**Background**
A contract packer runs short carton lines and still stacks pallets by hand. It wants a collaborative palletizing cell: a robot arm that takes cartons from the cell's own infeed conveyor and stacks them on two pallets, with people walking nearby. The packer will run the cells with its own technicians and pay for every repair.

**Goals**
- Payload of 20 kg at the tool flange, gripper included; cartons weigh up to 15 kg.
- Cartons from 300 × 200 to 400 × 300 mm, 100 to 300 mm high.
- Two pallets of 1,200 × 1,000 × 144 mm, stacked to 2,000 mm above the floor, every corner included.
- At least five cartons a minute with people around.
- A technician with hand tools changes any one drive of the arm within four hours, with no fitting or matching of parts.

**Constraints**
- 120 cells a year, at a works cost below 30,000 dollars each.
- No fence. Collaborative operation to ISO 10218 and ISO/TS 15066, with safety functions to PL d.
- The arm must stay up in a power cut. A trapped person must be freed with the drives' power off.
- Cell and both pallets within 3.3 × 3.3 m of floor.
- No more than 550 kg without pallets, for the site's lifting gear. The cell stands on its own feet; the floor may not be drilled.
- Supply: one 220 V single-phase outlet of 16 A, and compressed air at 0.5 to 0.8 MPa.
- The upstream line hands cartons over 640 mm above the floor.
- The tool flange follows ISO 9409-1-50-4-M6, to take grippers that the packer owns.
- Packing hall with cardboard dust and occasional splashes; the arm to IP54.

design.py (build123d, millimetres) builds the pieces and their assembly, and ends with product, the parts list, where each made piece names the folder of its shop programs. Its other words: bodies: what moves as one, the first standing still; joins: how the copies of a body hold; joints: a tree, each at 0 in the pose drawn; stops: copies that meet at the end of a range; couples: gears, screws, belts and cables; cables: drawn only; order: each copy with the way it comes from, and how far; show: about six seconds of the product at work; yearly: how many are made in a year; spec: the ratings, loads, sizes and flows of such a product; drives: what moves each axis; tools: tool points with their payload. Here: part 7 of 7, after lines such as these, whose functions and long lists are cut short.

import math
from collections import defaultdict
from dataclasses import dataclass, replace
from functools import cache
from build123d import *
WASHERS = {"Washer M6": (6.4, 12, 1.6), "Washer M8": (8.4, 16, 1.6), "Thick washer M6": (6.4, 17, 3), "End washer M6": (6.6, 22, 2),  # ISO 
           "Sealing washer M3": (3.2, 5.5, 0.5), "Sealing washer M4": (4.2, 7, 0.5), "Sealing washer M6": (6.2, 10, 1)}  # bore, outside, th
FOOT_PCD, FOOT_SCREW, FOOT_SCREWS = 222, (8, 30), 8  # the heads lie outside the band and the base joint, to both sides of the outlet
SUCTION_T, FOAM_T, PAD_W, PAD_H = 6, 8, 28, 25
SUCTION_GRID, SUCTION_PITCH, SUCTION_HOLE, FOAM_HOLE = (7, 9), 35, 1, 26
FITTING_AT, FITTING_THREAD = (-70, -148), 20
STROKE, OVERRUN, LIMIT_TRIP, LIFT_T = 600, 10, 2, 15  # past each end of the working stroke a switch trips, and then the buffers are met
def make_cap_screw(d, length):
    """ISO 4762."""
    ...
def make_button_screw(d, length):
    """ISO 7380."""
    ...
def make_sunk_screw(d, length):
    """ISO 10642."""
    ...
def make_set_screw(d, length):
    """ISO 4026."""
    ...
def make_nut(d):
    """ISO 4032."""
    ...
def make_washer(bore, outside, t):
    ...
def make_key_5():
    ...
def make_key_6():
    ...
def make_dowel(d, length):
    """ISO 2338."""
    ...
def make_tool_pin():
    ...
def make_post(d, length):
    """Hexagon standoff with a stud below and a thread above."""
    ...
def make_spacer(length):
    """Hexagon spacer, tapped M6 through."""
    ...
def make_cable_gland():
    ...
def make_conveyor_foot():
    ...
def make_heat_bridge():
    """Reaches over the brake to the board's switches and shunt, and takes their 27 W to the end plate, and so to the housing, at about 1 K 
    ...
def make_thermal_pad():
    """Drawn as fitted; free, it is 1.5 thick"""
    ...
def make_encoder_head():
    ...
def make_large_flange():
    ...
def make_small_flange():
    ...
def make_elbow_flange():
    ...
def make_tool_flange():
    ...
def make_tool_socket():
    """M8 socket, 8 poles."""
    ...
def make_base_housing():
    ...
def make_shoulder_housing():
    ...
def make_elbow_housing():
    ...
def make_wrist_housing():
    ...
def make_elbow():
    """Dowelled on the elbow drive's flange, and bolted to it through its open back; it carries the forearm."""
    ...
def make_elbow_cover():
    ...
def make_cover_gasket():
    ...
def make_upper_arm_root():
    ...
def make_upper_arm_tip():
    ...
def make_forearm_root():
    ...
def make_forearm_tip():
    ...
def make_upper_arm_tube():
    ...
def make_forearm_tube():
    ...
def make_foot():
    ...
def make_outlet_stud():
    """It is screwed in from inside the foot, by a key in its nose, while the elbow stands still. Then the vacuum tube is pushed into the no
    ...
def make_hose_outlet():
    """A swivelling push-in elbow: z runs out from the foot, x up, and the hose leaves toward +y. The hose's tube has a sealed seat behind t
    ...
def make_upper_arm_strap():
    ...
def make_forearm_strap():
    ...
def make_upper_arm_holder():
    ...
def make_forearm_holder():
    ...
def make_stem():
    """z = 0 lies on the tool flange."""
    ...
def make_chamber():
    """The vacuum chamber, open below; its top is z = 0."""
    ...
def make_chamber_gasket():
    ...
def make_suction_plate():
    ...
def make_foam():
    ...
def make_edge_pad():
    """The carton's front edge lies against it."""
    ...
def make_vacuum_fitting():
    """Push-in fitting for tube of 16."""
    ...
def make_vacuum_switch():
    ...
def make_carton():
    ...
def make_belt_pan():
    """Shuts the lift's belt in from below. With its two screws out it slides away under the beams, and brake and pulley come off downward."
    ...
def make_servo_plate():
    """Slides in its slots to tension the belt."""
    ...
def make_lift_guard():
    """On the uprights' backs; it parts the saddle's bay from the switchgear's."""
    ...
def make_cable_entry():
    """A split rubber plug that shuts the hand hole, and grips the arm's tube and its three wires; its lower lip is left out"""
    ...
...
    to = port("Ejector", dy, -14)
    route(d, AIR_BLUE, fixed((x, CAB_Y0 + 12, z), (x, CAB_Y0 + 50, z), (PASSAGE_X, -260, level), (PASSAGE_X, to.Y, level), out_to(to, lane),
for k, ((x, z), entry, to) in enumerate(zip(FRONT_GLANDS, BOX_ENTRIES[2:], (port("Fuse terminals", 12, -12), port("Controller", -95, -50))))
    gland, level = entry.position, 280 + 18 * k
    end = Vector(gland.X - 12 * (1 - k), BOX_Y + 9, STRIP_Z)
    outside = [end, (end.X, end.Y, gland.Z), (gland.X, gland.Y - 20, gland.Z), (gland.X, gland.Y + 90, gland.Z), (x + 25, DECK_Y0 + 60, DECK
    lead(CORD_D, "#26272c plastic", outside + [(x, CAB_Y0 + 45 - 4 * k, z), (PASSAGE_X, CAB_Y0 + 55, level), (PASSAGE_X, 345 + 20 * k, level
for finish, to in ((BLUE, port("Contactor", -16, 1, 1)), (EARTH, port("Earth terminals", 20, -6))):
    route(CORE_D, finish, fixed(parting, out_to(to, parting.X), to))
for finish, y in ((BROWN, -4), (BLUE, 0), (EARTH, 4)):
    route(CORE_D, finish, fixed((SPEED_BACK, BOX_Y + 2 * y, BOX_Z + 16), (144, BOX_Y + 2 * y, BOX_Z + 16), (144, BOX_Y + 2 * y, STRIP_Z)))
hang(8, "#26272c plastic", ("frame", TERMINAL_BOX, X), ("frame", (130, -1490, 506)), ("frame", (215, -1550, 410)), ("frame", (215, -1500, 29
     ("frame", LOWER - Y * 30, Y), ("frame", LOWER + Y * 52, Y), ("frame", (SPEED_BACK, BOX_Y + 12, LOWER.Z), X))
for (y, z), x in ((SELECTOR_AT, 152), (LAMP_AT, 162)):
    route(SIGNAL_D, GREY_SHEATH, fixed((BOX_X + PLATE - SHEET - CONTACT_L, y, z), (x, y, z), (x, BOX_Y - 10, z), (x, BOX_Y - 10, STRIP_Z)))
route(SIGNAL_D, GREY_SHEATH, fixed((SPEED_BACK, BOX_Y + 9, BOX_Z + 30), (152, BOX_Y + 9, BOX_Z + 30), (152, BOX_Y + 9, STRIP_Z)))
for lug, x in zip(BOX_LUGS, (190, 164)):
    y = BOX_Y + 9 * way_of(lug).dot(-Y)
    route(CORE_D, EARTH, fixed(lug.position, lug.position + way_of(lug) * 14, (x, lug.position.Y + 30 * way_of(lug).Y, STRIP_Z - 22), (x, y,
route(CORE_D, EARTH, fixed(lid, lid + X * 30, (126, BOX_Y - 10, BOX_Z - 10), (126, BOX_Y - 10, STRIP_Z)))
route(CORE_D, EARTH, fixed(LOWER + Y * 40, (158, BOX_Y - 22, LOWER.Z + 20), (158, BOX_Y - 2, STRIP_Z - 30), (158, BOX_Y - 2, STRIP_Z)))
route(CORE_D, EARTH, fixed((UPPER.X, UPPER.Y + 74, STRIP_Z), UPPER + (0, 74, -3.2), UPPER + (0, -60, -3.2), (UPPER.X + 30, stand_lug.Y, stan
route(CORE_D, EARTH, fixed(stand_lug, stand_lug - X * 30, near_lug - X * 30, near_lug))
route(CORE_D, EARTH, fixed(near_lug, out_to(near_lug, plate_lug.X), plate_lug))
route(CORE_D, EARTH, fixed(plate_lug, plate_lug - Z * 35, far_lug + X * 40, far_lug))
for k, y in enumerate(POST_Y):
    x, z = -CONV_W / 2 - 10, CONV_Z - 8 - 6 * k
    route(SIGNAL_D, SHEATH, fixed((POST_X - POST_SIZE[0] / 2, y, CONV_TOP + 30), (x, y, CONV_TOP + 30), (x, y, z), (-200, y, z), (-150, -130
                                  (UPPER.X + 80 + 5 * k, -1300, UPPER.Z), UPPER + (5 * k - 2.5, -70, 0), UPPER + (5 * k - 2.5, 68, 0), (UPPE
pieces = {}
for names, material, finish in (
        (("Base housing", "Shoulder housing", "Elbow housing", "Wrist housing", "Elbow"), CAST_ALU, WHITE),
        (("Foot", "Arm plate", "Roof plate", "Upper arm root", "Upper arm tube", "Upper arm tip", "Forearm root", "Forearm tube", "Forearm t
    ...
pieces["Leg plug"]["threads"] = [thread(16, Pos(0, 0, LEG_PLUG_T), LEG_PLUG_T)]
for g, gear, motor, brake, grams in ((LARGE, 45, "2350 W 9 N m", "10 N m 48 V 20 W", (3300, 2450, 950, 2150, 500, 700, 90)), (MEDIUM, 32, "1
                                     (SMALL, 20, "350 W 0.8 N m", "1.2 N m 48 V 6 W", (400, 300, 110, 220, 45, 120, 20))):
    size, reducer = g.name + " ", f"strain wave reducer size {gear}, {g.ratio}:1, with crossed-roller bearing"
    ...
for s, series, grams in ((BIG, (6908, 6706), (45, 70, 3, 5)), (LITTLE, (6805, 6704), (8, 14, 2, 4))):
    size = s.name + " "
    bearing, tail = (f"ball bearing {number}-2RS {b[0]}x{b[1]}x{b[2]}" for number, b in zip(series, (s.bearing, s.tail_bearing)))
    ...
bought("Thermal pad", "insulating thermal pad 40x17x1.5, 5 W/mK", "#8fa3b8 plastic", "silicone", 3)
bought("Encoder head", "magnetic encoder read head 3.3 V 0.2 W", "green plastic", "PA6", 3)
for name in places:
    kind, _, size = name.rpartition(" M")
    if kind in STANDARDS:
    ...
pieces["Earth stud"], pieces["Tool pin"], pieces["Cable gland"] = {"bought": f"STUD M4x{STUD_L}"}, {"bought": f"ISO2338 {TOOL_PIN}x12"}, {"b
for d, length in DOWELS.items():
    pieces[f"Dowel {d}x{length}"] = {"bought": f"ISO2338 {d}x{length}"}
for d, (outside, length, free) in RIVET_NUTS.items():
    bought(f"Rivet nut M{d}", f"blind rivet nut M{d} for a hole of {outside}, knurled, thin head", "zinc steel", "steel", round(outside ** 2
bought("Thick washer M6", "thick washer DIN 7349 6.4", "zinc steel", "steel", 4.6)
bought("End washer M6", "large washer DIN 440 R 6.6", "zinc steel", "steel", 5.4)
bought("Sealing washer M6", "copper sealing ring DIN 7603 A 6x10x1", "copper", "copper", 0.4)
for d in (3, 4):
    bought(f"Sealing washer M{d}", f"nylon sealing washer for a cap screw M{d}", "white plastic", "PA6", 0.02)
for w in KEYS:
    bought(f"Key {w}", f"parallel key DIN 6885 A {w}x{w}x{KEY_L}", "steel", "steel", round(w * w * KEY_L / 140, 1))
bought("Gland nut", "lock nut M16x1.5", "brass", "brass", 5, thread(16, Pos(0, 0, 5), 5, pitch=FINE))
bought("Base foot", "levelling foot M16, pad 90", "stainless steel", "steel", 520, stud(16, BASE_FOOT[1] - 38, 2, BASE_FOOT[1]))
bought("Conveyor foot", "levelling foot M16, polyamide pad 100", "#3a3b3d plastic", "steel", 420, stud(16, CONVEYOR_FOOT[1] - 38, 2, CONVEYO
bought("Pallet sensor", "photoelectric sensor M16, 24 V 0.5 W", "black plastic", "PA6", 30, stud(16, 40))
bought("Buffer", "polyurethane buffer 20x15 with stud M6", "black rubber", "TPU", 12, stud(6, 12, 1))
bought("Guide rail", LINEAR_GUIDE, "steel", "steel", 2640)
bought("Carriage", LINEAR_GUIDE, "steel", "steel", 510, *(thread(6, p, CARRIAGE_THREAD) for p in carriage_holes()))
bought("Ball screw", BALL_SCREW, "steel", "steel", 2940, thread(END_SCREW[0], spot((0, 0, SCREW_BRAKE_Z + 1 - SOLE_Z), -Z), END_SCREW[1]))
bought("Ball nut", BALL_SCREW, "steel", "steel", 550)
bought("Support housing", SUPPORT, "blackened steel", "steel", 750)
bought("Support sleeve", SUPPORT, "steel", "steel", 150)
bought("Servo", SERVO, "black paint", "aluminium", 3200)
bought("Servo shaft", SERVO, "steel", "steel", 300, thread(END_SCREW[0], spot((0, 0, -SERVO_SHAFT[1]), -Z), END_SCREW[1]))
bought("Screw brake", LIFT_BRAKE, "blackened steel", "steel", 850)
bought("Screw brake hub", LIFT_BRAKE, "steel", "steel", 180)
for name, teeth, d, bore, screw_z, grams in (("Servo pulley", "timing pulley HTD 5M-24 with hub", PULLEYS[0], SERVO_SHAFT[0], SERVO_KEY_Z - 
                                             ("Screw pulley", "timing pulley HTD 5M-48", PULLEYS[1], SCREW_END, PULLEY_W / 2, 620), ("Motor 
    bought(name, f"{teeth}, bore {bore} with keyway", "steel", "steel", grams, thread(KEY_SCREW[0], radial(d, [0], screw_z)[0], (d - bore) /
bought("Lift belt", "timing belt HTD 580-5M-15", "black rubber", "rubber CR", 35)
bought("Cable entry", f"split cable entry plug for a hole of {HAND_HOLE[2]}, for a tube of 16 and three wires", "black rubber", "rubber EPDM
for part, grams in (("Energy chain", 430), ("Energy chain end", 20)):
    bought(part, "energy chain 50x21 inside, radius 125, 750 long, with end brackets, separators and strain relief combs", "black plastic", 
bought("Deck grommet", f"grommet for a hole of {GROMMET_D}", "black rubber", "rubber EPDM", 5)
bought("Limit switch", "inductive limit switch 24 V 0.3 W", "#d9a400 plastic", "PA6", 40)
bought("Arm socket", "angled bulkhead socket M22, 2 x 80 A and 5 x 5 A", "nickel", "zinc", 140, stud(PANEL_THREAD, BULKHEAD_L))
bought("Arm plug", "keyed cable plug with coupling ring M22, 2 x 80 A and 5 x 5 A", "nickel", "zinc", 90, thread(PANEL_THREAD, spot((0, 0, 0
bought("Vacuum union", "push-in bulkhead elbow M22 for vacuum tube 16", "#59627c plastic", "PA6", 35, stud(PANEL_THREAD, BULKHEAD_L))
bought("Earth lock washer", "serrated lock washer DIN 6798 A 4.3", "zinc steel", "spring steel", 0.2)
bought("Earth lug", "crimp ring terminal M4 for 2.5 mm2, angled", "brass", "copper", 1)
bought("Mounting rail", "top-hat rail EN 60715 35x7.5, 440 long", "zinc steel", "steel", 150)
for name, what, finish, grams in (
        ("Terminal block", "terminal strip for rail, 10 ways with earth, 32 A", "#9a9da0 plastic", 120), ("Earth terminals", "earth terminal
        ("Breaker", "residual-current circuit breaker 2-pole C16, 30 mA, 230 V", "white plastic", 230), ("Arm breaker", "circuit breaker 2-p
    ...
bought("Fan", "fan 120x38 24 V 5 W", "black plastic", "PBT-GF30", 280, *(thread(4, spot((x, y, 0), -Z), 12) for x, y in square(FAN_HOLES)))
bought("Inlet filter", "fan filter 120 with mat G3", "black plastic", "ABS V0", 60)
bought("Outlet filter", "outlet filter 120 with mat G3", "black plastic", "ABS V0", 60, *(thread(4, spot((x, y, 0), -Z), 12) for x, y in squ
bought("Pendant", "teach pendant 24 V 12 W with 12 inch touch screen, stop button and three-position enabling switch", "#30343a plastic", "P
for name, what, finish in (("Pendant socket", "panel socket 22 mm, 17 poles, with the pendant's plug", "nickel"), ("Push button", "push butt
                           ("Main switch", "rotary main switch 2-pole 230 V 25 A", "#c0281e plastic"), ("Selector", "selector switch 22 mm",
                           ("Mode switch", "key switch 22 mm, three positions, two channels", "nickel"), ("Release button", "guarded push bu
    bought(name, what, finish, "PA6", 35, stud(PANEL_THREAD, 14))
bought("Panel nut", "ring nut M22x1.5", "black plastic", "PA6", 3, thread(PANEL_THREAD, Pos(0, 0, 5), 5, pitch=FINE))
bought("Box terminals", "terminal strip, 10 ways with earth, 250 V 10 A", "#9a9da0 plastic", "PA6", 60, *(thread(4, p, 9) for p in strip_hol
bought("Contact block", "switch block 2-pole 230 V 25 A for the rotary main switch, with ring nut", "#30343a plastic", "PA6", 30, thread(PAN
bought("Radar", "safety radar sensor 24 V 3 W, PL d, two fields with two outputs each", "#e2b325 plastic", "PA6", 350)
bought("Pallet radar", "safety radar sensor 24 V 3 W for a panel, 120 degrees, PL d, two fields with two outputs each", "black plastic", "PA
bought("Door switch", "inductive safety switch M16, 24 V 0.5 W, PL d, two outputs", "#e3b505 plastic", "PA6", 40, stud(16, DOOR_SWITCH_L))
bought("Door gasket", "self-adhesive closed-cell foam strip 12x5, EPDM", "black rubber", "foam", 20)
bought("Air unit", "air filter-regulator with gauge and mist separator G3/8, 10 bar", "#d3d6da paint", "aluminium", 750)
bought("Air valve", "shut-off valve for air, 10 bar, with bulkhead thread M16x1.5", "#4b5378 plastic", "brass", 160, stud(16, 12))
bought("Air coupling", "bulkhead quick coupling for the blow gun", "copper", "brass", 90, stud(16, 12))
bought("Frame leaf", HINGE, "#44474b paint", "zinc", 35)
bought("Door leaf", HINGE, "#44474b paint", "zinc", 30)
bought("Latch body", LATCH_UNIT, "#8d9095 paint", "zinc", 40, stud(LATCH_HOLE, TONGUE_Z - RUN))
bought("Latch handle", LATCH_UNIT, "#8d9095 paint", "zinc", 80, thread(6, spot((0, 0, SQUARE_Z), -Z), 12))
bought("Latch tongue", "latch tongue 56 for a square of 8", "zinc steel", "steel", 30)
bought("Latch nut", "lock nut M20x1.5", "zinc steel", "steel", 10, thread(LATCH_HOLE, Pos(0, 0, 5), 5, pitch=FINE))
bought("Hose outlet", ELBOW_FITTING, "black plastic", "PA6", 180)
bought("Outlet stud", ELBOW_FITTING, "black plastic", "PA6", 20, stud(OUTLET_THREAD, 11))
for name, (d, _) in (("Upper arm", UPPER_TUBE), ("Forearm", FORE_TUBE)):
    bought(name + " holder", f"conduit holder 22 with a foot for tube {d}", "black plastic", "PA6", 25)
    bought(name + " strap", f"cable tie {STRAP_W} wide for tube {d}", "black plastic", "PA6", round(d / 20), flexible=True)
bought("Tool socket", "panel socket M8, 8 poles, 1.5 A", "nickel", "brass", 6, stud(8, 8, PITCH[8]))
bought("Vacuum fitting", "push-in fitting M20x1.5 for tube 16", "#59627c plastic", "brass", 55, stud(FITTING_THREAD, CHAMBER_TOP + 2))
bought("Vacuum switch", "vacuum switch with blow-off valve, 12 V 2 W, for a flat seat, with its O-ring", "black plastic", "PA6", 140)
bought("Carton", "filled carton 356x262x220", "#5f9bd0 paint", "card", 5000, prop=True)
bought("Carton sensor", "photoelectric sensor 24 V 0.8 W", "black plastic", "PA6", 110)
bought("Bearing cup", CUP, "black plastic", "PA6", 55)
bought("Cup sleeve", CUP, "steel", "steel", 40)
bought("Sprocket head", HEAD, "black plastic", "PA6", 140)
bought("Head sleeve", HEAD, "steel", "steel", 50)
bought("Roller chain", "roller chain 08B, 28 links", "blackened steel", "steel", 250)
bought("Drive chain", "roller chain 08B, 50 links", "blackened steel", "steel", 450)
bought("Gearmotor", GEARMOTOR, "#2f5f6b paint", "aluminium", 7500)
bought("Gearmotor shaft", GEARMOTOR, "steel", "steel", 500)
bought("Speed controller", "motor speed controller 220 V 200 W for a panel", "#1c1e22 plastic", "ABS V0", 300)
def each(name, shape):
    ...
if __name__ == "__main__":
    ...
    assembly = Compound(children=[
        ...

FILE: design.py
        *each("Cap screw M4x25", make_cap_screw(4, 25)),  # Cap screw M4x25
        *each("Support sleeve", make_support_sleeve()),  # Support sleeve
        *each("Support housing", make_support_housing()),  # Support housing
        *each("Thick washer M6", make_washer(*WASHERS["Thick washer M6"])),  # Thick washer M6
        *each("Cap screw M6x30", make_cap_screw(6, 30)),  # Cap screw M6x30
        *each("Key 5", make_key_5()),  # Key 5
        *each("Screw pulley", make_screw_pulley()),  # Screw pulley
        *each("Set screw M5x6", make_set_screw(5, 6)),  # Set screw M5x6
        *each("Spacer M6x40", make_spacer(40)),  # Spacer M6x40
        *each("Screw brake", make_screw_brake()),  # Screw brake
        *each("Screw brake hub", make_screw_brake_hub()),  # Screw brake hub
        *each("Cap screw M6x16", make_cap_screw(6, 16)),  # Cap screw M6x16
        *each("End washer M6", make_washer(*WASHERS["End washer M6"])),  # End washer M6
        *each("Servo plate", make_servo_plate()),  # Servo plate
        *each("Servo", make_servo()),  # Servo
        *each("Servo shaft", make_servo_shaft()),  # Servo shaft
        *each("Key 6", make_key_6()),  # Key 6
        *each("Servo pulley", make_servo_pulley()),  # Servo pulley
        *each("Lift belt", make_lift_belt()),  # Lift belt
        *each("Washer M8", make_washer(*WASHERS["Washer M8"])),  # Washer M8
        *each("Cap screw M8x20", make_cap_screw(8, 20)),  # Cap screw M8x20
        *each("Lift guard", make_lift_guard()),  # Lift guard
        *each("Button screw M4x10", make_button_screw(4, 10)),  # Button screw M4x10
        *each("Earth lock washer", make_earth_lock_washer()),  # Earth lock washer
        *each("Earth lug", make_earth_lug()),  # Earth lug
        *each("Button screw M4x8", make_button_screw(4, 8)),  # Button screw M4x8
        *each("Cap screw M10x30", make_cap_screw(10, 30)),  # Cap screw M10x30
        *each("Cap screw M10x45", make_cap_screw(10, 45)),  # Cap screw M10x45
        *each("Belt pan", make_belt_pan()),  # Belt pan
        *each("Button screw M6x12", make_button_screw(6, 12)),  # Button screw M6x12
        *each("Rear side", make_rear_side()),  # Rear side
        *each("Backplate", make_backplate()),  # Backplate
        *each("Left side", make_left_side()),  # Left side
        *each("Roof", make_roof()),  # Roof
        *each("Door frame", make_door_frame()),  # Door frame
        *each("Right side", make_right_side()),  # Right side
        *each("Pendant cradle", make_pendant_cradle()),  # Pendant cradle
        *each("Door catch", make_door_catch()),  # Door catch
        *each("Loop bracket", make_loop_bracket()),  # Loop bracket
        *each("Door gasket", make_door_gasket()),  # Door gasket
        *each("Door switch", make_door_switch()),  # Door switch
        *each("Mounting rail", make_mounting_rail()),  # Mounting rail
        *each("Earth stud", make_earth_stud()),  # Earth stud
        *each("Nut M4", make_nut(4)),  # Nut M4
        *each("Terminal block", make_terminal_block()),  # Terminal block
        *each("Breaker", make_breaker()),  # Breaker
        *each("Arm breaker", make_arm_breaker()),  # Arm breaker
        *each("Contactor", make_contactor()),  # Contactor
        *each("Fuse terminals", make_fuse_terminals()),  # Fuse terminals
        *each("Safety relay", make_safety_relay()),  # Safety relay
        *each("Control supply", make_control_supply()),  # Control supply
        *each("Earth terminals", make_earth_terminals()),  # Earth terminals
        *each("Arm supply", make_arm_supply()),  # Arm supply
        *each("Standby supply", make_standby_supply()),  # Standby supply
        *each("Arm buffer", make_arm_buffer()),  # Arm buffer
        *each("Lift drive", make_lift_drive()),  # Lift drive
        *each("Brake shunt", make_brake_shunt()),  # Brake shunt
        *each("Ejector", make_ejector()),  # Ejector
        *each("Vacuum filter", make_vacuum_filter()),  # Vacuum filter
        *each("Controller", make_controller()),  # Controller
        *each("Release battery", make_release_battery()),  # Release battery
        *each("Outlet filter", make_outlet_filter()),  # Outlet filter
        *each("Inlet filter", make_inlet_filter()),  # Inlet filter
        *each("Fan", make_fan()),  # Fan
        *each("Button screw M4x25", make_button_screw(4, 25)),  # Button screw M4x25
        *each("Roof wiper", make_roof_wiper()),  # Roof wiper
        *each("Roof plate", make_roof_plate()),  # Roof plate
        *each("Push button", make_push_button()),  # Push button
        *each("Stop button", make_stop_button()),  # Stop button
        *each("Pendant socket", make_pendant_socket()),  # Pendant socket
        *each("Mode switch", make_mode_switch()),  # Mode switch
        *each("Release button", make_release_button()),  # Release button
        *each("Main switch", make_main_switch()),  # Main switch
        *each("Contact block", make_contact_block()),  # Contact block
        *each("Cable gland", make_cable_gland()),  # Cable gland
        *each("Radar", make_radar()),  # Radar
        *each("Cap screw M4x30", make_cap_screw(4, 30)),  # Cap screw M4x30
        *each("Energy chain", make_energy_chain()),  # Energy chain
        *each("Energy chain end", make_energy_chain_end()),  # Energy chain end
        *each("Pendant", make_pendant()),  # Pendant
        *each("Door", make_door()),  # Door
        *each("Latch body", make_latch_body()),  # Latch body
        *each("Latch handle", make_latch_handle()),  # Latch handle
        *each("Latch nut", make_latch_nut()),  # Latch nut
        *each("Frame leaf", make_frame_leaf()),  # Frame leaf
        *each("Door leaf", make_door_leaf()),  # Door leaf
        *each("Countersunk screw M4x12", make_sunk_screw(4, 12)),  # Countersunk screw M4x12
        *each("Latch tongue", make_latch_tongue()),  # Latch tongue
        *each("Washer M6", make_washer(*WASHERS["Washer M6"])),  # Washer M6
        *each("Front panel", make_front_panel()),  # Front panel
        *each("Air unit", make_air_unit()),  # Air unit
        *each("Air valve", make_air_valve()),  # Air valve
        *each("Air coupling", make_air_coupling()),  # Air coupling
        *each("Foot", make_foot()),  # Foot
        *each("Large rotor shaft", make_large_rotor_shaft()),  # Large rotor shaft
        *each("Large rotor", make_large_rotor()),  # Large rotor
        *each("Large bearing inner", make_large_bearing_inner()),  # Large bearing inner
        *each("Large bearing outer", make_large_bearing_outer()),  # Large bearing outer
        *each("Large motor case", make_large_motor_case()),  # Large motor case
        *each("Large stator", make_large_stator()),  # Large stator
        *each("Large retainer", make_large_retainer()),  # Large retainer
        *each("Button screw M3x8", make_button_screw(3, 8)),  # Button screw M3x8
        *each("Large wave washer", make_large_wave_washer()),  # Large wave washer
        *each("Large end plate", make_large_end_plate()),  # Large end plate
        *each("Cap screw M4x20", make_cap_screw(4, 20)),  # Cap screw M4x20
        *each("Large brake disc", make_large_brake_disc()),  # Large brake disc
        *each("Large brake", make_large_brake()),  # Large brake
        *each("Large motor disc", make_large_motor_disc()),  # Large motor disc
        *each("Set screw M3x4", make_set_screw(3, 4)),  # Set screw M3x4
        *each("Encoder head", make_encoder_head()),  # Encoder head
        *each("Cap screw M2.5x10", make_cap_screw(2.5, 10)),  # Cap screw M2.5x10
        *each("Large reducer output", make_large_reducer_output()),  # Large reducer output
        *each("Large wave generator", make_large_wave_generator()),  # Large wave generator
        *each("Large reducer ring", make_large_reducer_ring()),  # Large reducer ring
        *each("Large tube seal", make_large_tube_seal()),  # Large tube seal
        *each("Large flange", make_large_flange()),  # Large flange
        *each("Large wire tube", make_large_wire_tube()),  # Large wire tube
        *each("Dowel 6x14", make_dowel(6, 14)),  # Dowel 6x14
        *each("Large cable plate", make_large_cable_plate()),  # Large cable plate
        *each("Large tail outer", make_large_tail_outer()),  # Large tail outer
        *each("Large tail inner", make_large_tail_inner()),  # Large tail inner
        *each("Large output disc", make_large_output_disc()),  # Large output disc
        *each("Cap screw M2.5x12", make_cap_screw(2.5, 12)),  # Cap screw M2.5x12
        *each("Base housing", make_base_housing()),  # Base housing
        *each("Cap screw M6x65", make_cap_screw(6, 65)),  # Cap screw M6x65
        *each("Large seal", make_large_seal()),  # Large seal
        *each("Cap screw M8x25", make_cap_screw(8, 25)),  # Cap screw M8x25
        *each("Heat bridge", make_heat_bridge()),  # Heat bridge
        *each("Thermal pad", make_thermal_pad()),  # Thermal pad
        *each("Post M4x35", make_post(4, 35)),  # Post M4x35
        *each("Large drive board", make_large_drive_board()),  # Large drive board
        *each("Post M4x17", make_post(4, 17)),  # Post M4x17
        *each("Large collet nut", make_large_collet_nut()),  # Large collet nut
        *each("Post M4x30", make_post(4, 30)),  # Post M4x30
        *each("Large gasket", make_large_gasket()),  # Large gasket
        *each("Large cap", make_large_cap()),  # Large cap
        *each("Sealing washer M4", make_washer(*WASHERS["Sealing washer M4"])),  # Sealing washer M4
        *each("Cap screw M4x10", make_cap_screw(4, 10)),  # Cap screw M4x10
        *each("Countersunk screw M6x16", make_sunk_screw(6, 16)),  # Countersunk screw M6x16
        *each("Foot band", make_foot_band()),  # Foot band
        *each("Outlet stud", make_outlet_stud()),  # Outlet stud
        *each("Hose outlet", make_hose_outlet()),  # Hose outlet
        *each("Shoulder housing", make_shoulder_housing()),  # Shoulder housing
        *each("Post M4x10", make_post(4, 10)),  # Post M4x10
        *each("Seam band", make_seam_band()),  # Seam band
        *each("Upper arm root", make_upper_arm_root()),  # Upper arm root
        *each("Upper arm tube", make_upper_arm_tube()),  # Upper arm tube
        *each("Upper arm tip", make_upper_arm_tip()),  # Upper arm tip
        *each("Upper arm holder", make_upper_arm_holder()),  # Upper arm holder
        *each("Upper arm strap", make_upper_arm_strap()),  # Upper arm strap
        *each("Shoulder band", make_shoulder_band()),  # Shoulder band
        *each("Medium rotor shaft", make_medium_rotor_shaft()),  # Medium rotor shaft
        *each("Medium rotor", make_medium_rotor()),  # Medium rotor
        *each("Medium motor case", make_medium_motor_case()),  # Medium motor case
        *each("Medium stator", make_medium_stator()),  # Medium stator
        *each("Medium end plate", make_medium_end_plate()),  # Medium end plate
        *each("Medium brake disc", make_medium_brake_disc()),  # Medium brake disc
        *each("Medium brake", make_medium_brake()),  # Medium brake
        *each("Medium reducer output", make_medium_reducer_output()),  # Medium reducer output
        *each("Medium wave generator", make_medium_wave_generator()),  # Medium wave generator
        *each("Medium reducer ring", make_medium_reducer_ring()),  # Medium reducer ring
        *each("Elbow flange", make_elbow_flange()),  # Elbow flange
        *each("Medium wire tube", make_medium_wire_tube()),  # Medium wire tube
        *each("Elbow housing", make_elbow_housing()),  # Elbow housing
        *each("Cap screw M5x50", make_cap_screw(5, 50)),  # Cap screw M5x50
        *each("Medium seal", make_medium_seal()),  # Medium seal
        *each("Medium gasket", make_medium_gasket()),  # Medium gasket
        *each("Medium cap", make_medium_cap()),  # Medium cap
        *each("Upper arm band", make_upper_arm_band()),  # Upper arm band
        *each("Elbow", make_elbow()),  # Elbow
        *each("Cover gasket", make_cover_gasket()),  # Cover gasket
        *each("Elbow cover", make_elbow_cover()),  # Elbow cover
        *each("Forearm root", make_forearm_root()),  # Forearm root
        *each("Forearm tube", make_forearm_tube()),  # Forearm tube
        *each("Forearm tip", make_forearm_tip()),  # Forearm tip
        *each("Forearm holder", make_forearm_holder()),  # Forearm holder
        *each("Forearm strap", make_forearm_strap()),  # Forearm strap
        *each("Countersunk screw M5x16", make_sunk_screw(5, 16)),  # Countersunk screw M5x16
        *each("Elbow band", make_elbow_band()),  # Elbow band
        *each("Small rotor shaft", make_small_rotor_shaft()),  # Small rotor shaft
        *each("Small rotor", make_small_rotor()),  # Small rotor
        *each("Small bearing inner", make_small_bearing_inner()),  # Small bearing inner
        *each("Small bearing outer", make_small_bearing_outer()),  # Small bearing outer
        *each("Small motor case", make_small_motor_case()),  # Small motor case
        *each("Small stator", make_small_stator()),  # Small stator
        *each("Small retainer", make_small_retainer()),  # Small retainer
        *each("Small wave washer", make_small_wave_washer()),  # Small wave washer
        *each("Small end plate", make_small_end_plate()),  # Small end plate
        *each("Cap screw M3x16", make_cap_screw(3, 16)),  # Cap screw M3x16
        *each("Small brake disc", make_small_brake_disc()),  # Small brake disc
        *each("Small brake", make_small_brake()),  # Small brake
        *each("Cap screw M3x20", make_cap_screw(3, 20)),  # Cap screw M3x20
        *each("Small motor disc", make_small_motor_disc()),  # Small motor disc
        *each("Small reducer output", make_small_reducer_output()),  # Small reducer output
        *each("Small wave generator", make_small_wave_generator()),  # Small wave generator
        *each("Small reducer ring", make_small_reducer_ring()),  # Small reducer ring
        *each("Small tube seal", make_small_tube_seal()),  # Small tube seal
        *each("Small flange", make_small_flange()),  # Small flange
        *each("Small wire tube", make_small_wire_tube()),  # Small wire tube
        *each("Small cable plate", make_small_cable_plate()),  # Small cable plate
        *each("Small tail outer", make_small_tail_outer()),  # Small tail outer
        *each("Small tail inner", make_small_tail_inner()),  # Small tail inner
        *each("Small output disc", make_small_output_disc()),  # Small output disc
        *each("Wrist housing", make_wrist_housing()),  # Wrist housing
        *each("Cap screw M3x35", make_cap_screw(3, 35)),  # Cap screw M3x35
        *each("Small seal", make_small_seal()),  # Small seal
        *each("Cap screw M4x16", make_cap_screw(4, 16)),  # Cap screw M4x16
        *each("Post M3x30", make_post(3, 30)),  # Post M3x30
        *each("Small drive board", make_small_drive_board()),  # Small drive board
        *each("Post M3x15", make_post(3, 15)),  # Post M3x15
        *each("Small collet nut", make_small_collet_nut()),  # Small collet nut
        *each("Post M3x10", make_post(3, 10)),  # Post M3x10
        *each("Small gasket", make_small_gasket()),  # Small gasket
        *each("Small cap", make_small_cap()),  # Small cap
        *each("Sealing washer M3", make_washer(*WASHERS["Sealing washer M3"])),  # Sealing washer M3
        *each("Cap screw M3x10", make_cap_screw(3, 10)),  # Cap screw M3x10
        *each("Wrist band", make_wrist_band()),  # Wrist band
        *each("Tool flange", make_tool_flange()),  # Tool flange
        *each("Arm plate", make_arm_plate()),  # Arm plate
        *each("Countersunk screw M12x30", make_sunk_screw(12, 30)),  # Countersunk screw M12x30
        *each("Cap screw M8x30", make_cap_screw(8, 30)),  # Cap screw M8x30
        *each("Cable entry", make_cable_entry()),  # Cable entry
        *each("Arm plug", make_arm_plug()),  # Arm plug
        *each("Tool socket", make_tool_socket()),  # Tool socket
        *each("Tool pin", make_tool_pin()),  # Tool pin
        *each("Stem", make_stem()),  # Stem
        *each("Chamber", make_chamber()),  # Chamber
        *each("Vacuum fitting", make_vacuum_fitting()),  # Vacuum fitting
        *each("Vacuum switch", make_vacuum_switch()),  # Vacuum switch
        *each("Sealing washer M6", make_washer(*WASHERS["Sealing washer M6"])),  # Sealing washer M6
        *each("Chamber gasket", make_chamber_gasket()),  # Chamber gasket
        *each("Suction plate", make_suction_plate()),  # Suction plate
        *each("Countersunk screw M4x16", make_sunk_screw(4, 16)),  # Countersunk screw M4x16
        *each("Foam", make_foam()),  # Foam
        *each("Edge pad", make_edge_pad()),  # Edge pad
        *each("Carton", make_carton()),  # Carton
        *each("Leg", make_leg()),  # Leg
        *each("Leg plug", make_leg_plug()),  # Leg plug
        *each("Leg cap", make_leg_cap()),  # Leg cap
        *each("Long bar", make_long_bar()),  # Long bar
        *each("Cross bar", make_cross_bar()),  # Cross bar
        *each("Conveyor foot", make_conveyor_foot()),  # Conveyor foot
        *each("Near rail", make_near_rail()),  # Near rail
        *each("Near hanger", make_near_hanger()),  # Near hanger
        *each("Sensor tab", make_sensor_tab()),  # Sensor tab
        *each("Button screw M6x16", make_button_screw(6, 16)),  # Button screw M6x16
        *each("Far rail", make_far_rail()),  # Far rail
        *each("Far hanger", make_far_hanger()),  # Far hanger
        *each("Chain guard", make_chain_guard()),  # Chain guard
        *each("Spacer M6x60", make_spacer(60)),  # Spacer M6x60
        *each("Side guide", make_side_guide()),  # Side guide
        *each("Roller tube", make_roller_tube()),  # Roller tube
        *each("Bearing cup", make_bearing_cup()),  # Bearing cup
        *each("Cup sleeve", make_cup_sleeve()),  # Cup sleeve
        *each("Sprocket head", make_sprocket_head()),  # Sprocket head
        *each("Head sleeve", make_head_sleeve()),  # Head sleeve
        *each("Roller spindle", make_roller_spindle()),  # Roller spindle
        *each("Chain cover", make_chain_cover()),  # Chain cover
        *each("Roller chain", make_roller_chain()),  # Roller chain
        *each("Motor plate", make_motor_plate()),  # Motor plate
        *each("Gearmotor", make_gearmotor()),  # Gearmotor
        *each("Gearmotor shaft", make_gearmotor_shaft()),  # Gearmotor shaft
        *each("Motor sprocket", make_motor_sprocket()),  # Motor sprocket
        *each("Drive chain", make_drive_chain()),  # Drive chain
        *each("Chain lid", make_chain_lid()),  # Chain lid
        *each("End stop", make_end_stop()),  # End stop
        *each("Carton sensor", make_carton_sensor()),  # Carton sensor
        *each("Box front", make_box_front()),  # Box front
        *each("Box half", make_box_half()),  # Box half
        *each("Speed controller", make_speed_controller()),  # Speed controller
        *each("Selector", make_selector()),  # Selector
        *each("Lamp", make_lamp()),  # Lamp
        *each("Box terminals", make_box_terminals()),  # Box terminals
        *each("Box lid", make_box_lid()),  # Box lid
        *each("Tie", make_tie()),  # Tie
    ])

product = {
    "name": "Collaborative palletizing cell, 20 kg",
    "yearly": 120,
    "pieces": pieces,
    "bodies": bodies,
    "joins": joins,
    "joints": joints,
    "couples": couples,
    "drives": drives,
    "stops": [{"joint": "lift", "at": -OVERRUN, "between": [saddle, buffers[0]]}, {"joint": "lift", "at": STROKE + OVERRUN, "between": [saddle, buffers[2]]},
              {"joint": "door", "at": 0, "between": [door, door_gasket]}, {"joint": "door", "at": 180, "between": ["Door leaf-1", "Frame leaf-1"]},
              *({"joint": "latch", "at": at, "between": [latch_handle, latch_body]} for at in (0, 90))],
    # The rated 20 kg take in the gripper's 5 kg.
    "tools": [{"on": "Tool flange-1", "at": numbers(TOOL.position), "payload_kg": 20}],
    "cables": cables,
    "order": order,
    "show": [{"move": {"base": -7.3, "shoulder": 30.3, "elbow": -1.8, "wrist 1": -28.5, "wrist 3": 7.3, "conveyor": 720}, "seconds": 1.2},
             {"move": {"shoulder": 11, "elbow": 4.5, "wrist 1": -15.5, "lift": 110}, "seconds": 0.9},
             {"move": {"base": 77, "shoulder": -12.5, "elbow": 14, "wrist 1": -1.5, "wrist 2": 12, "wrist 3": 103, "lift": 410}, "seconds": 1.5},
             {"move": {"shoulder": 6.5, "elbow": 16.5, "wrist 1": -23, "wrist 2": 0, "lift": 360}, "seconds": 1.1},
             {"move": {"base": 0, "lift": 0, "shoulder": 0, "elbow": 0, "wrist 1": 0, "wrist 3": 0, "conveyor": 1440}, "seconds": 1.7}],
    "spec": {"grams": 419000, "volts": 220, "watts": 3300, "mates": [["Tool flange-1", "PCD 50"], ["Foot-1", f"PCD {FOOT_PCD}"]],
             "flows": [{"of": "air", "bar": 0.8, "in": numbers((GRIP * Pos(0, PAD_W / 2, SUCTION_Z + 1)).position), "out": numbers((GRIP * Pos(*FITTING_AT, 3)).position), "bore": SUCTION_HOLE}]},
}
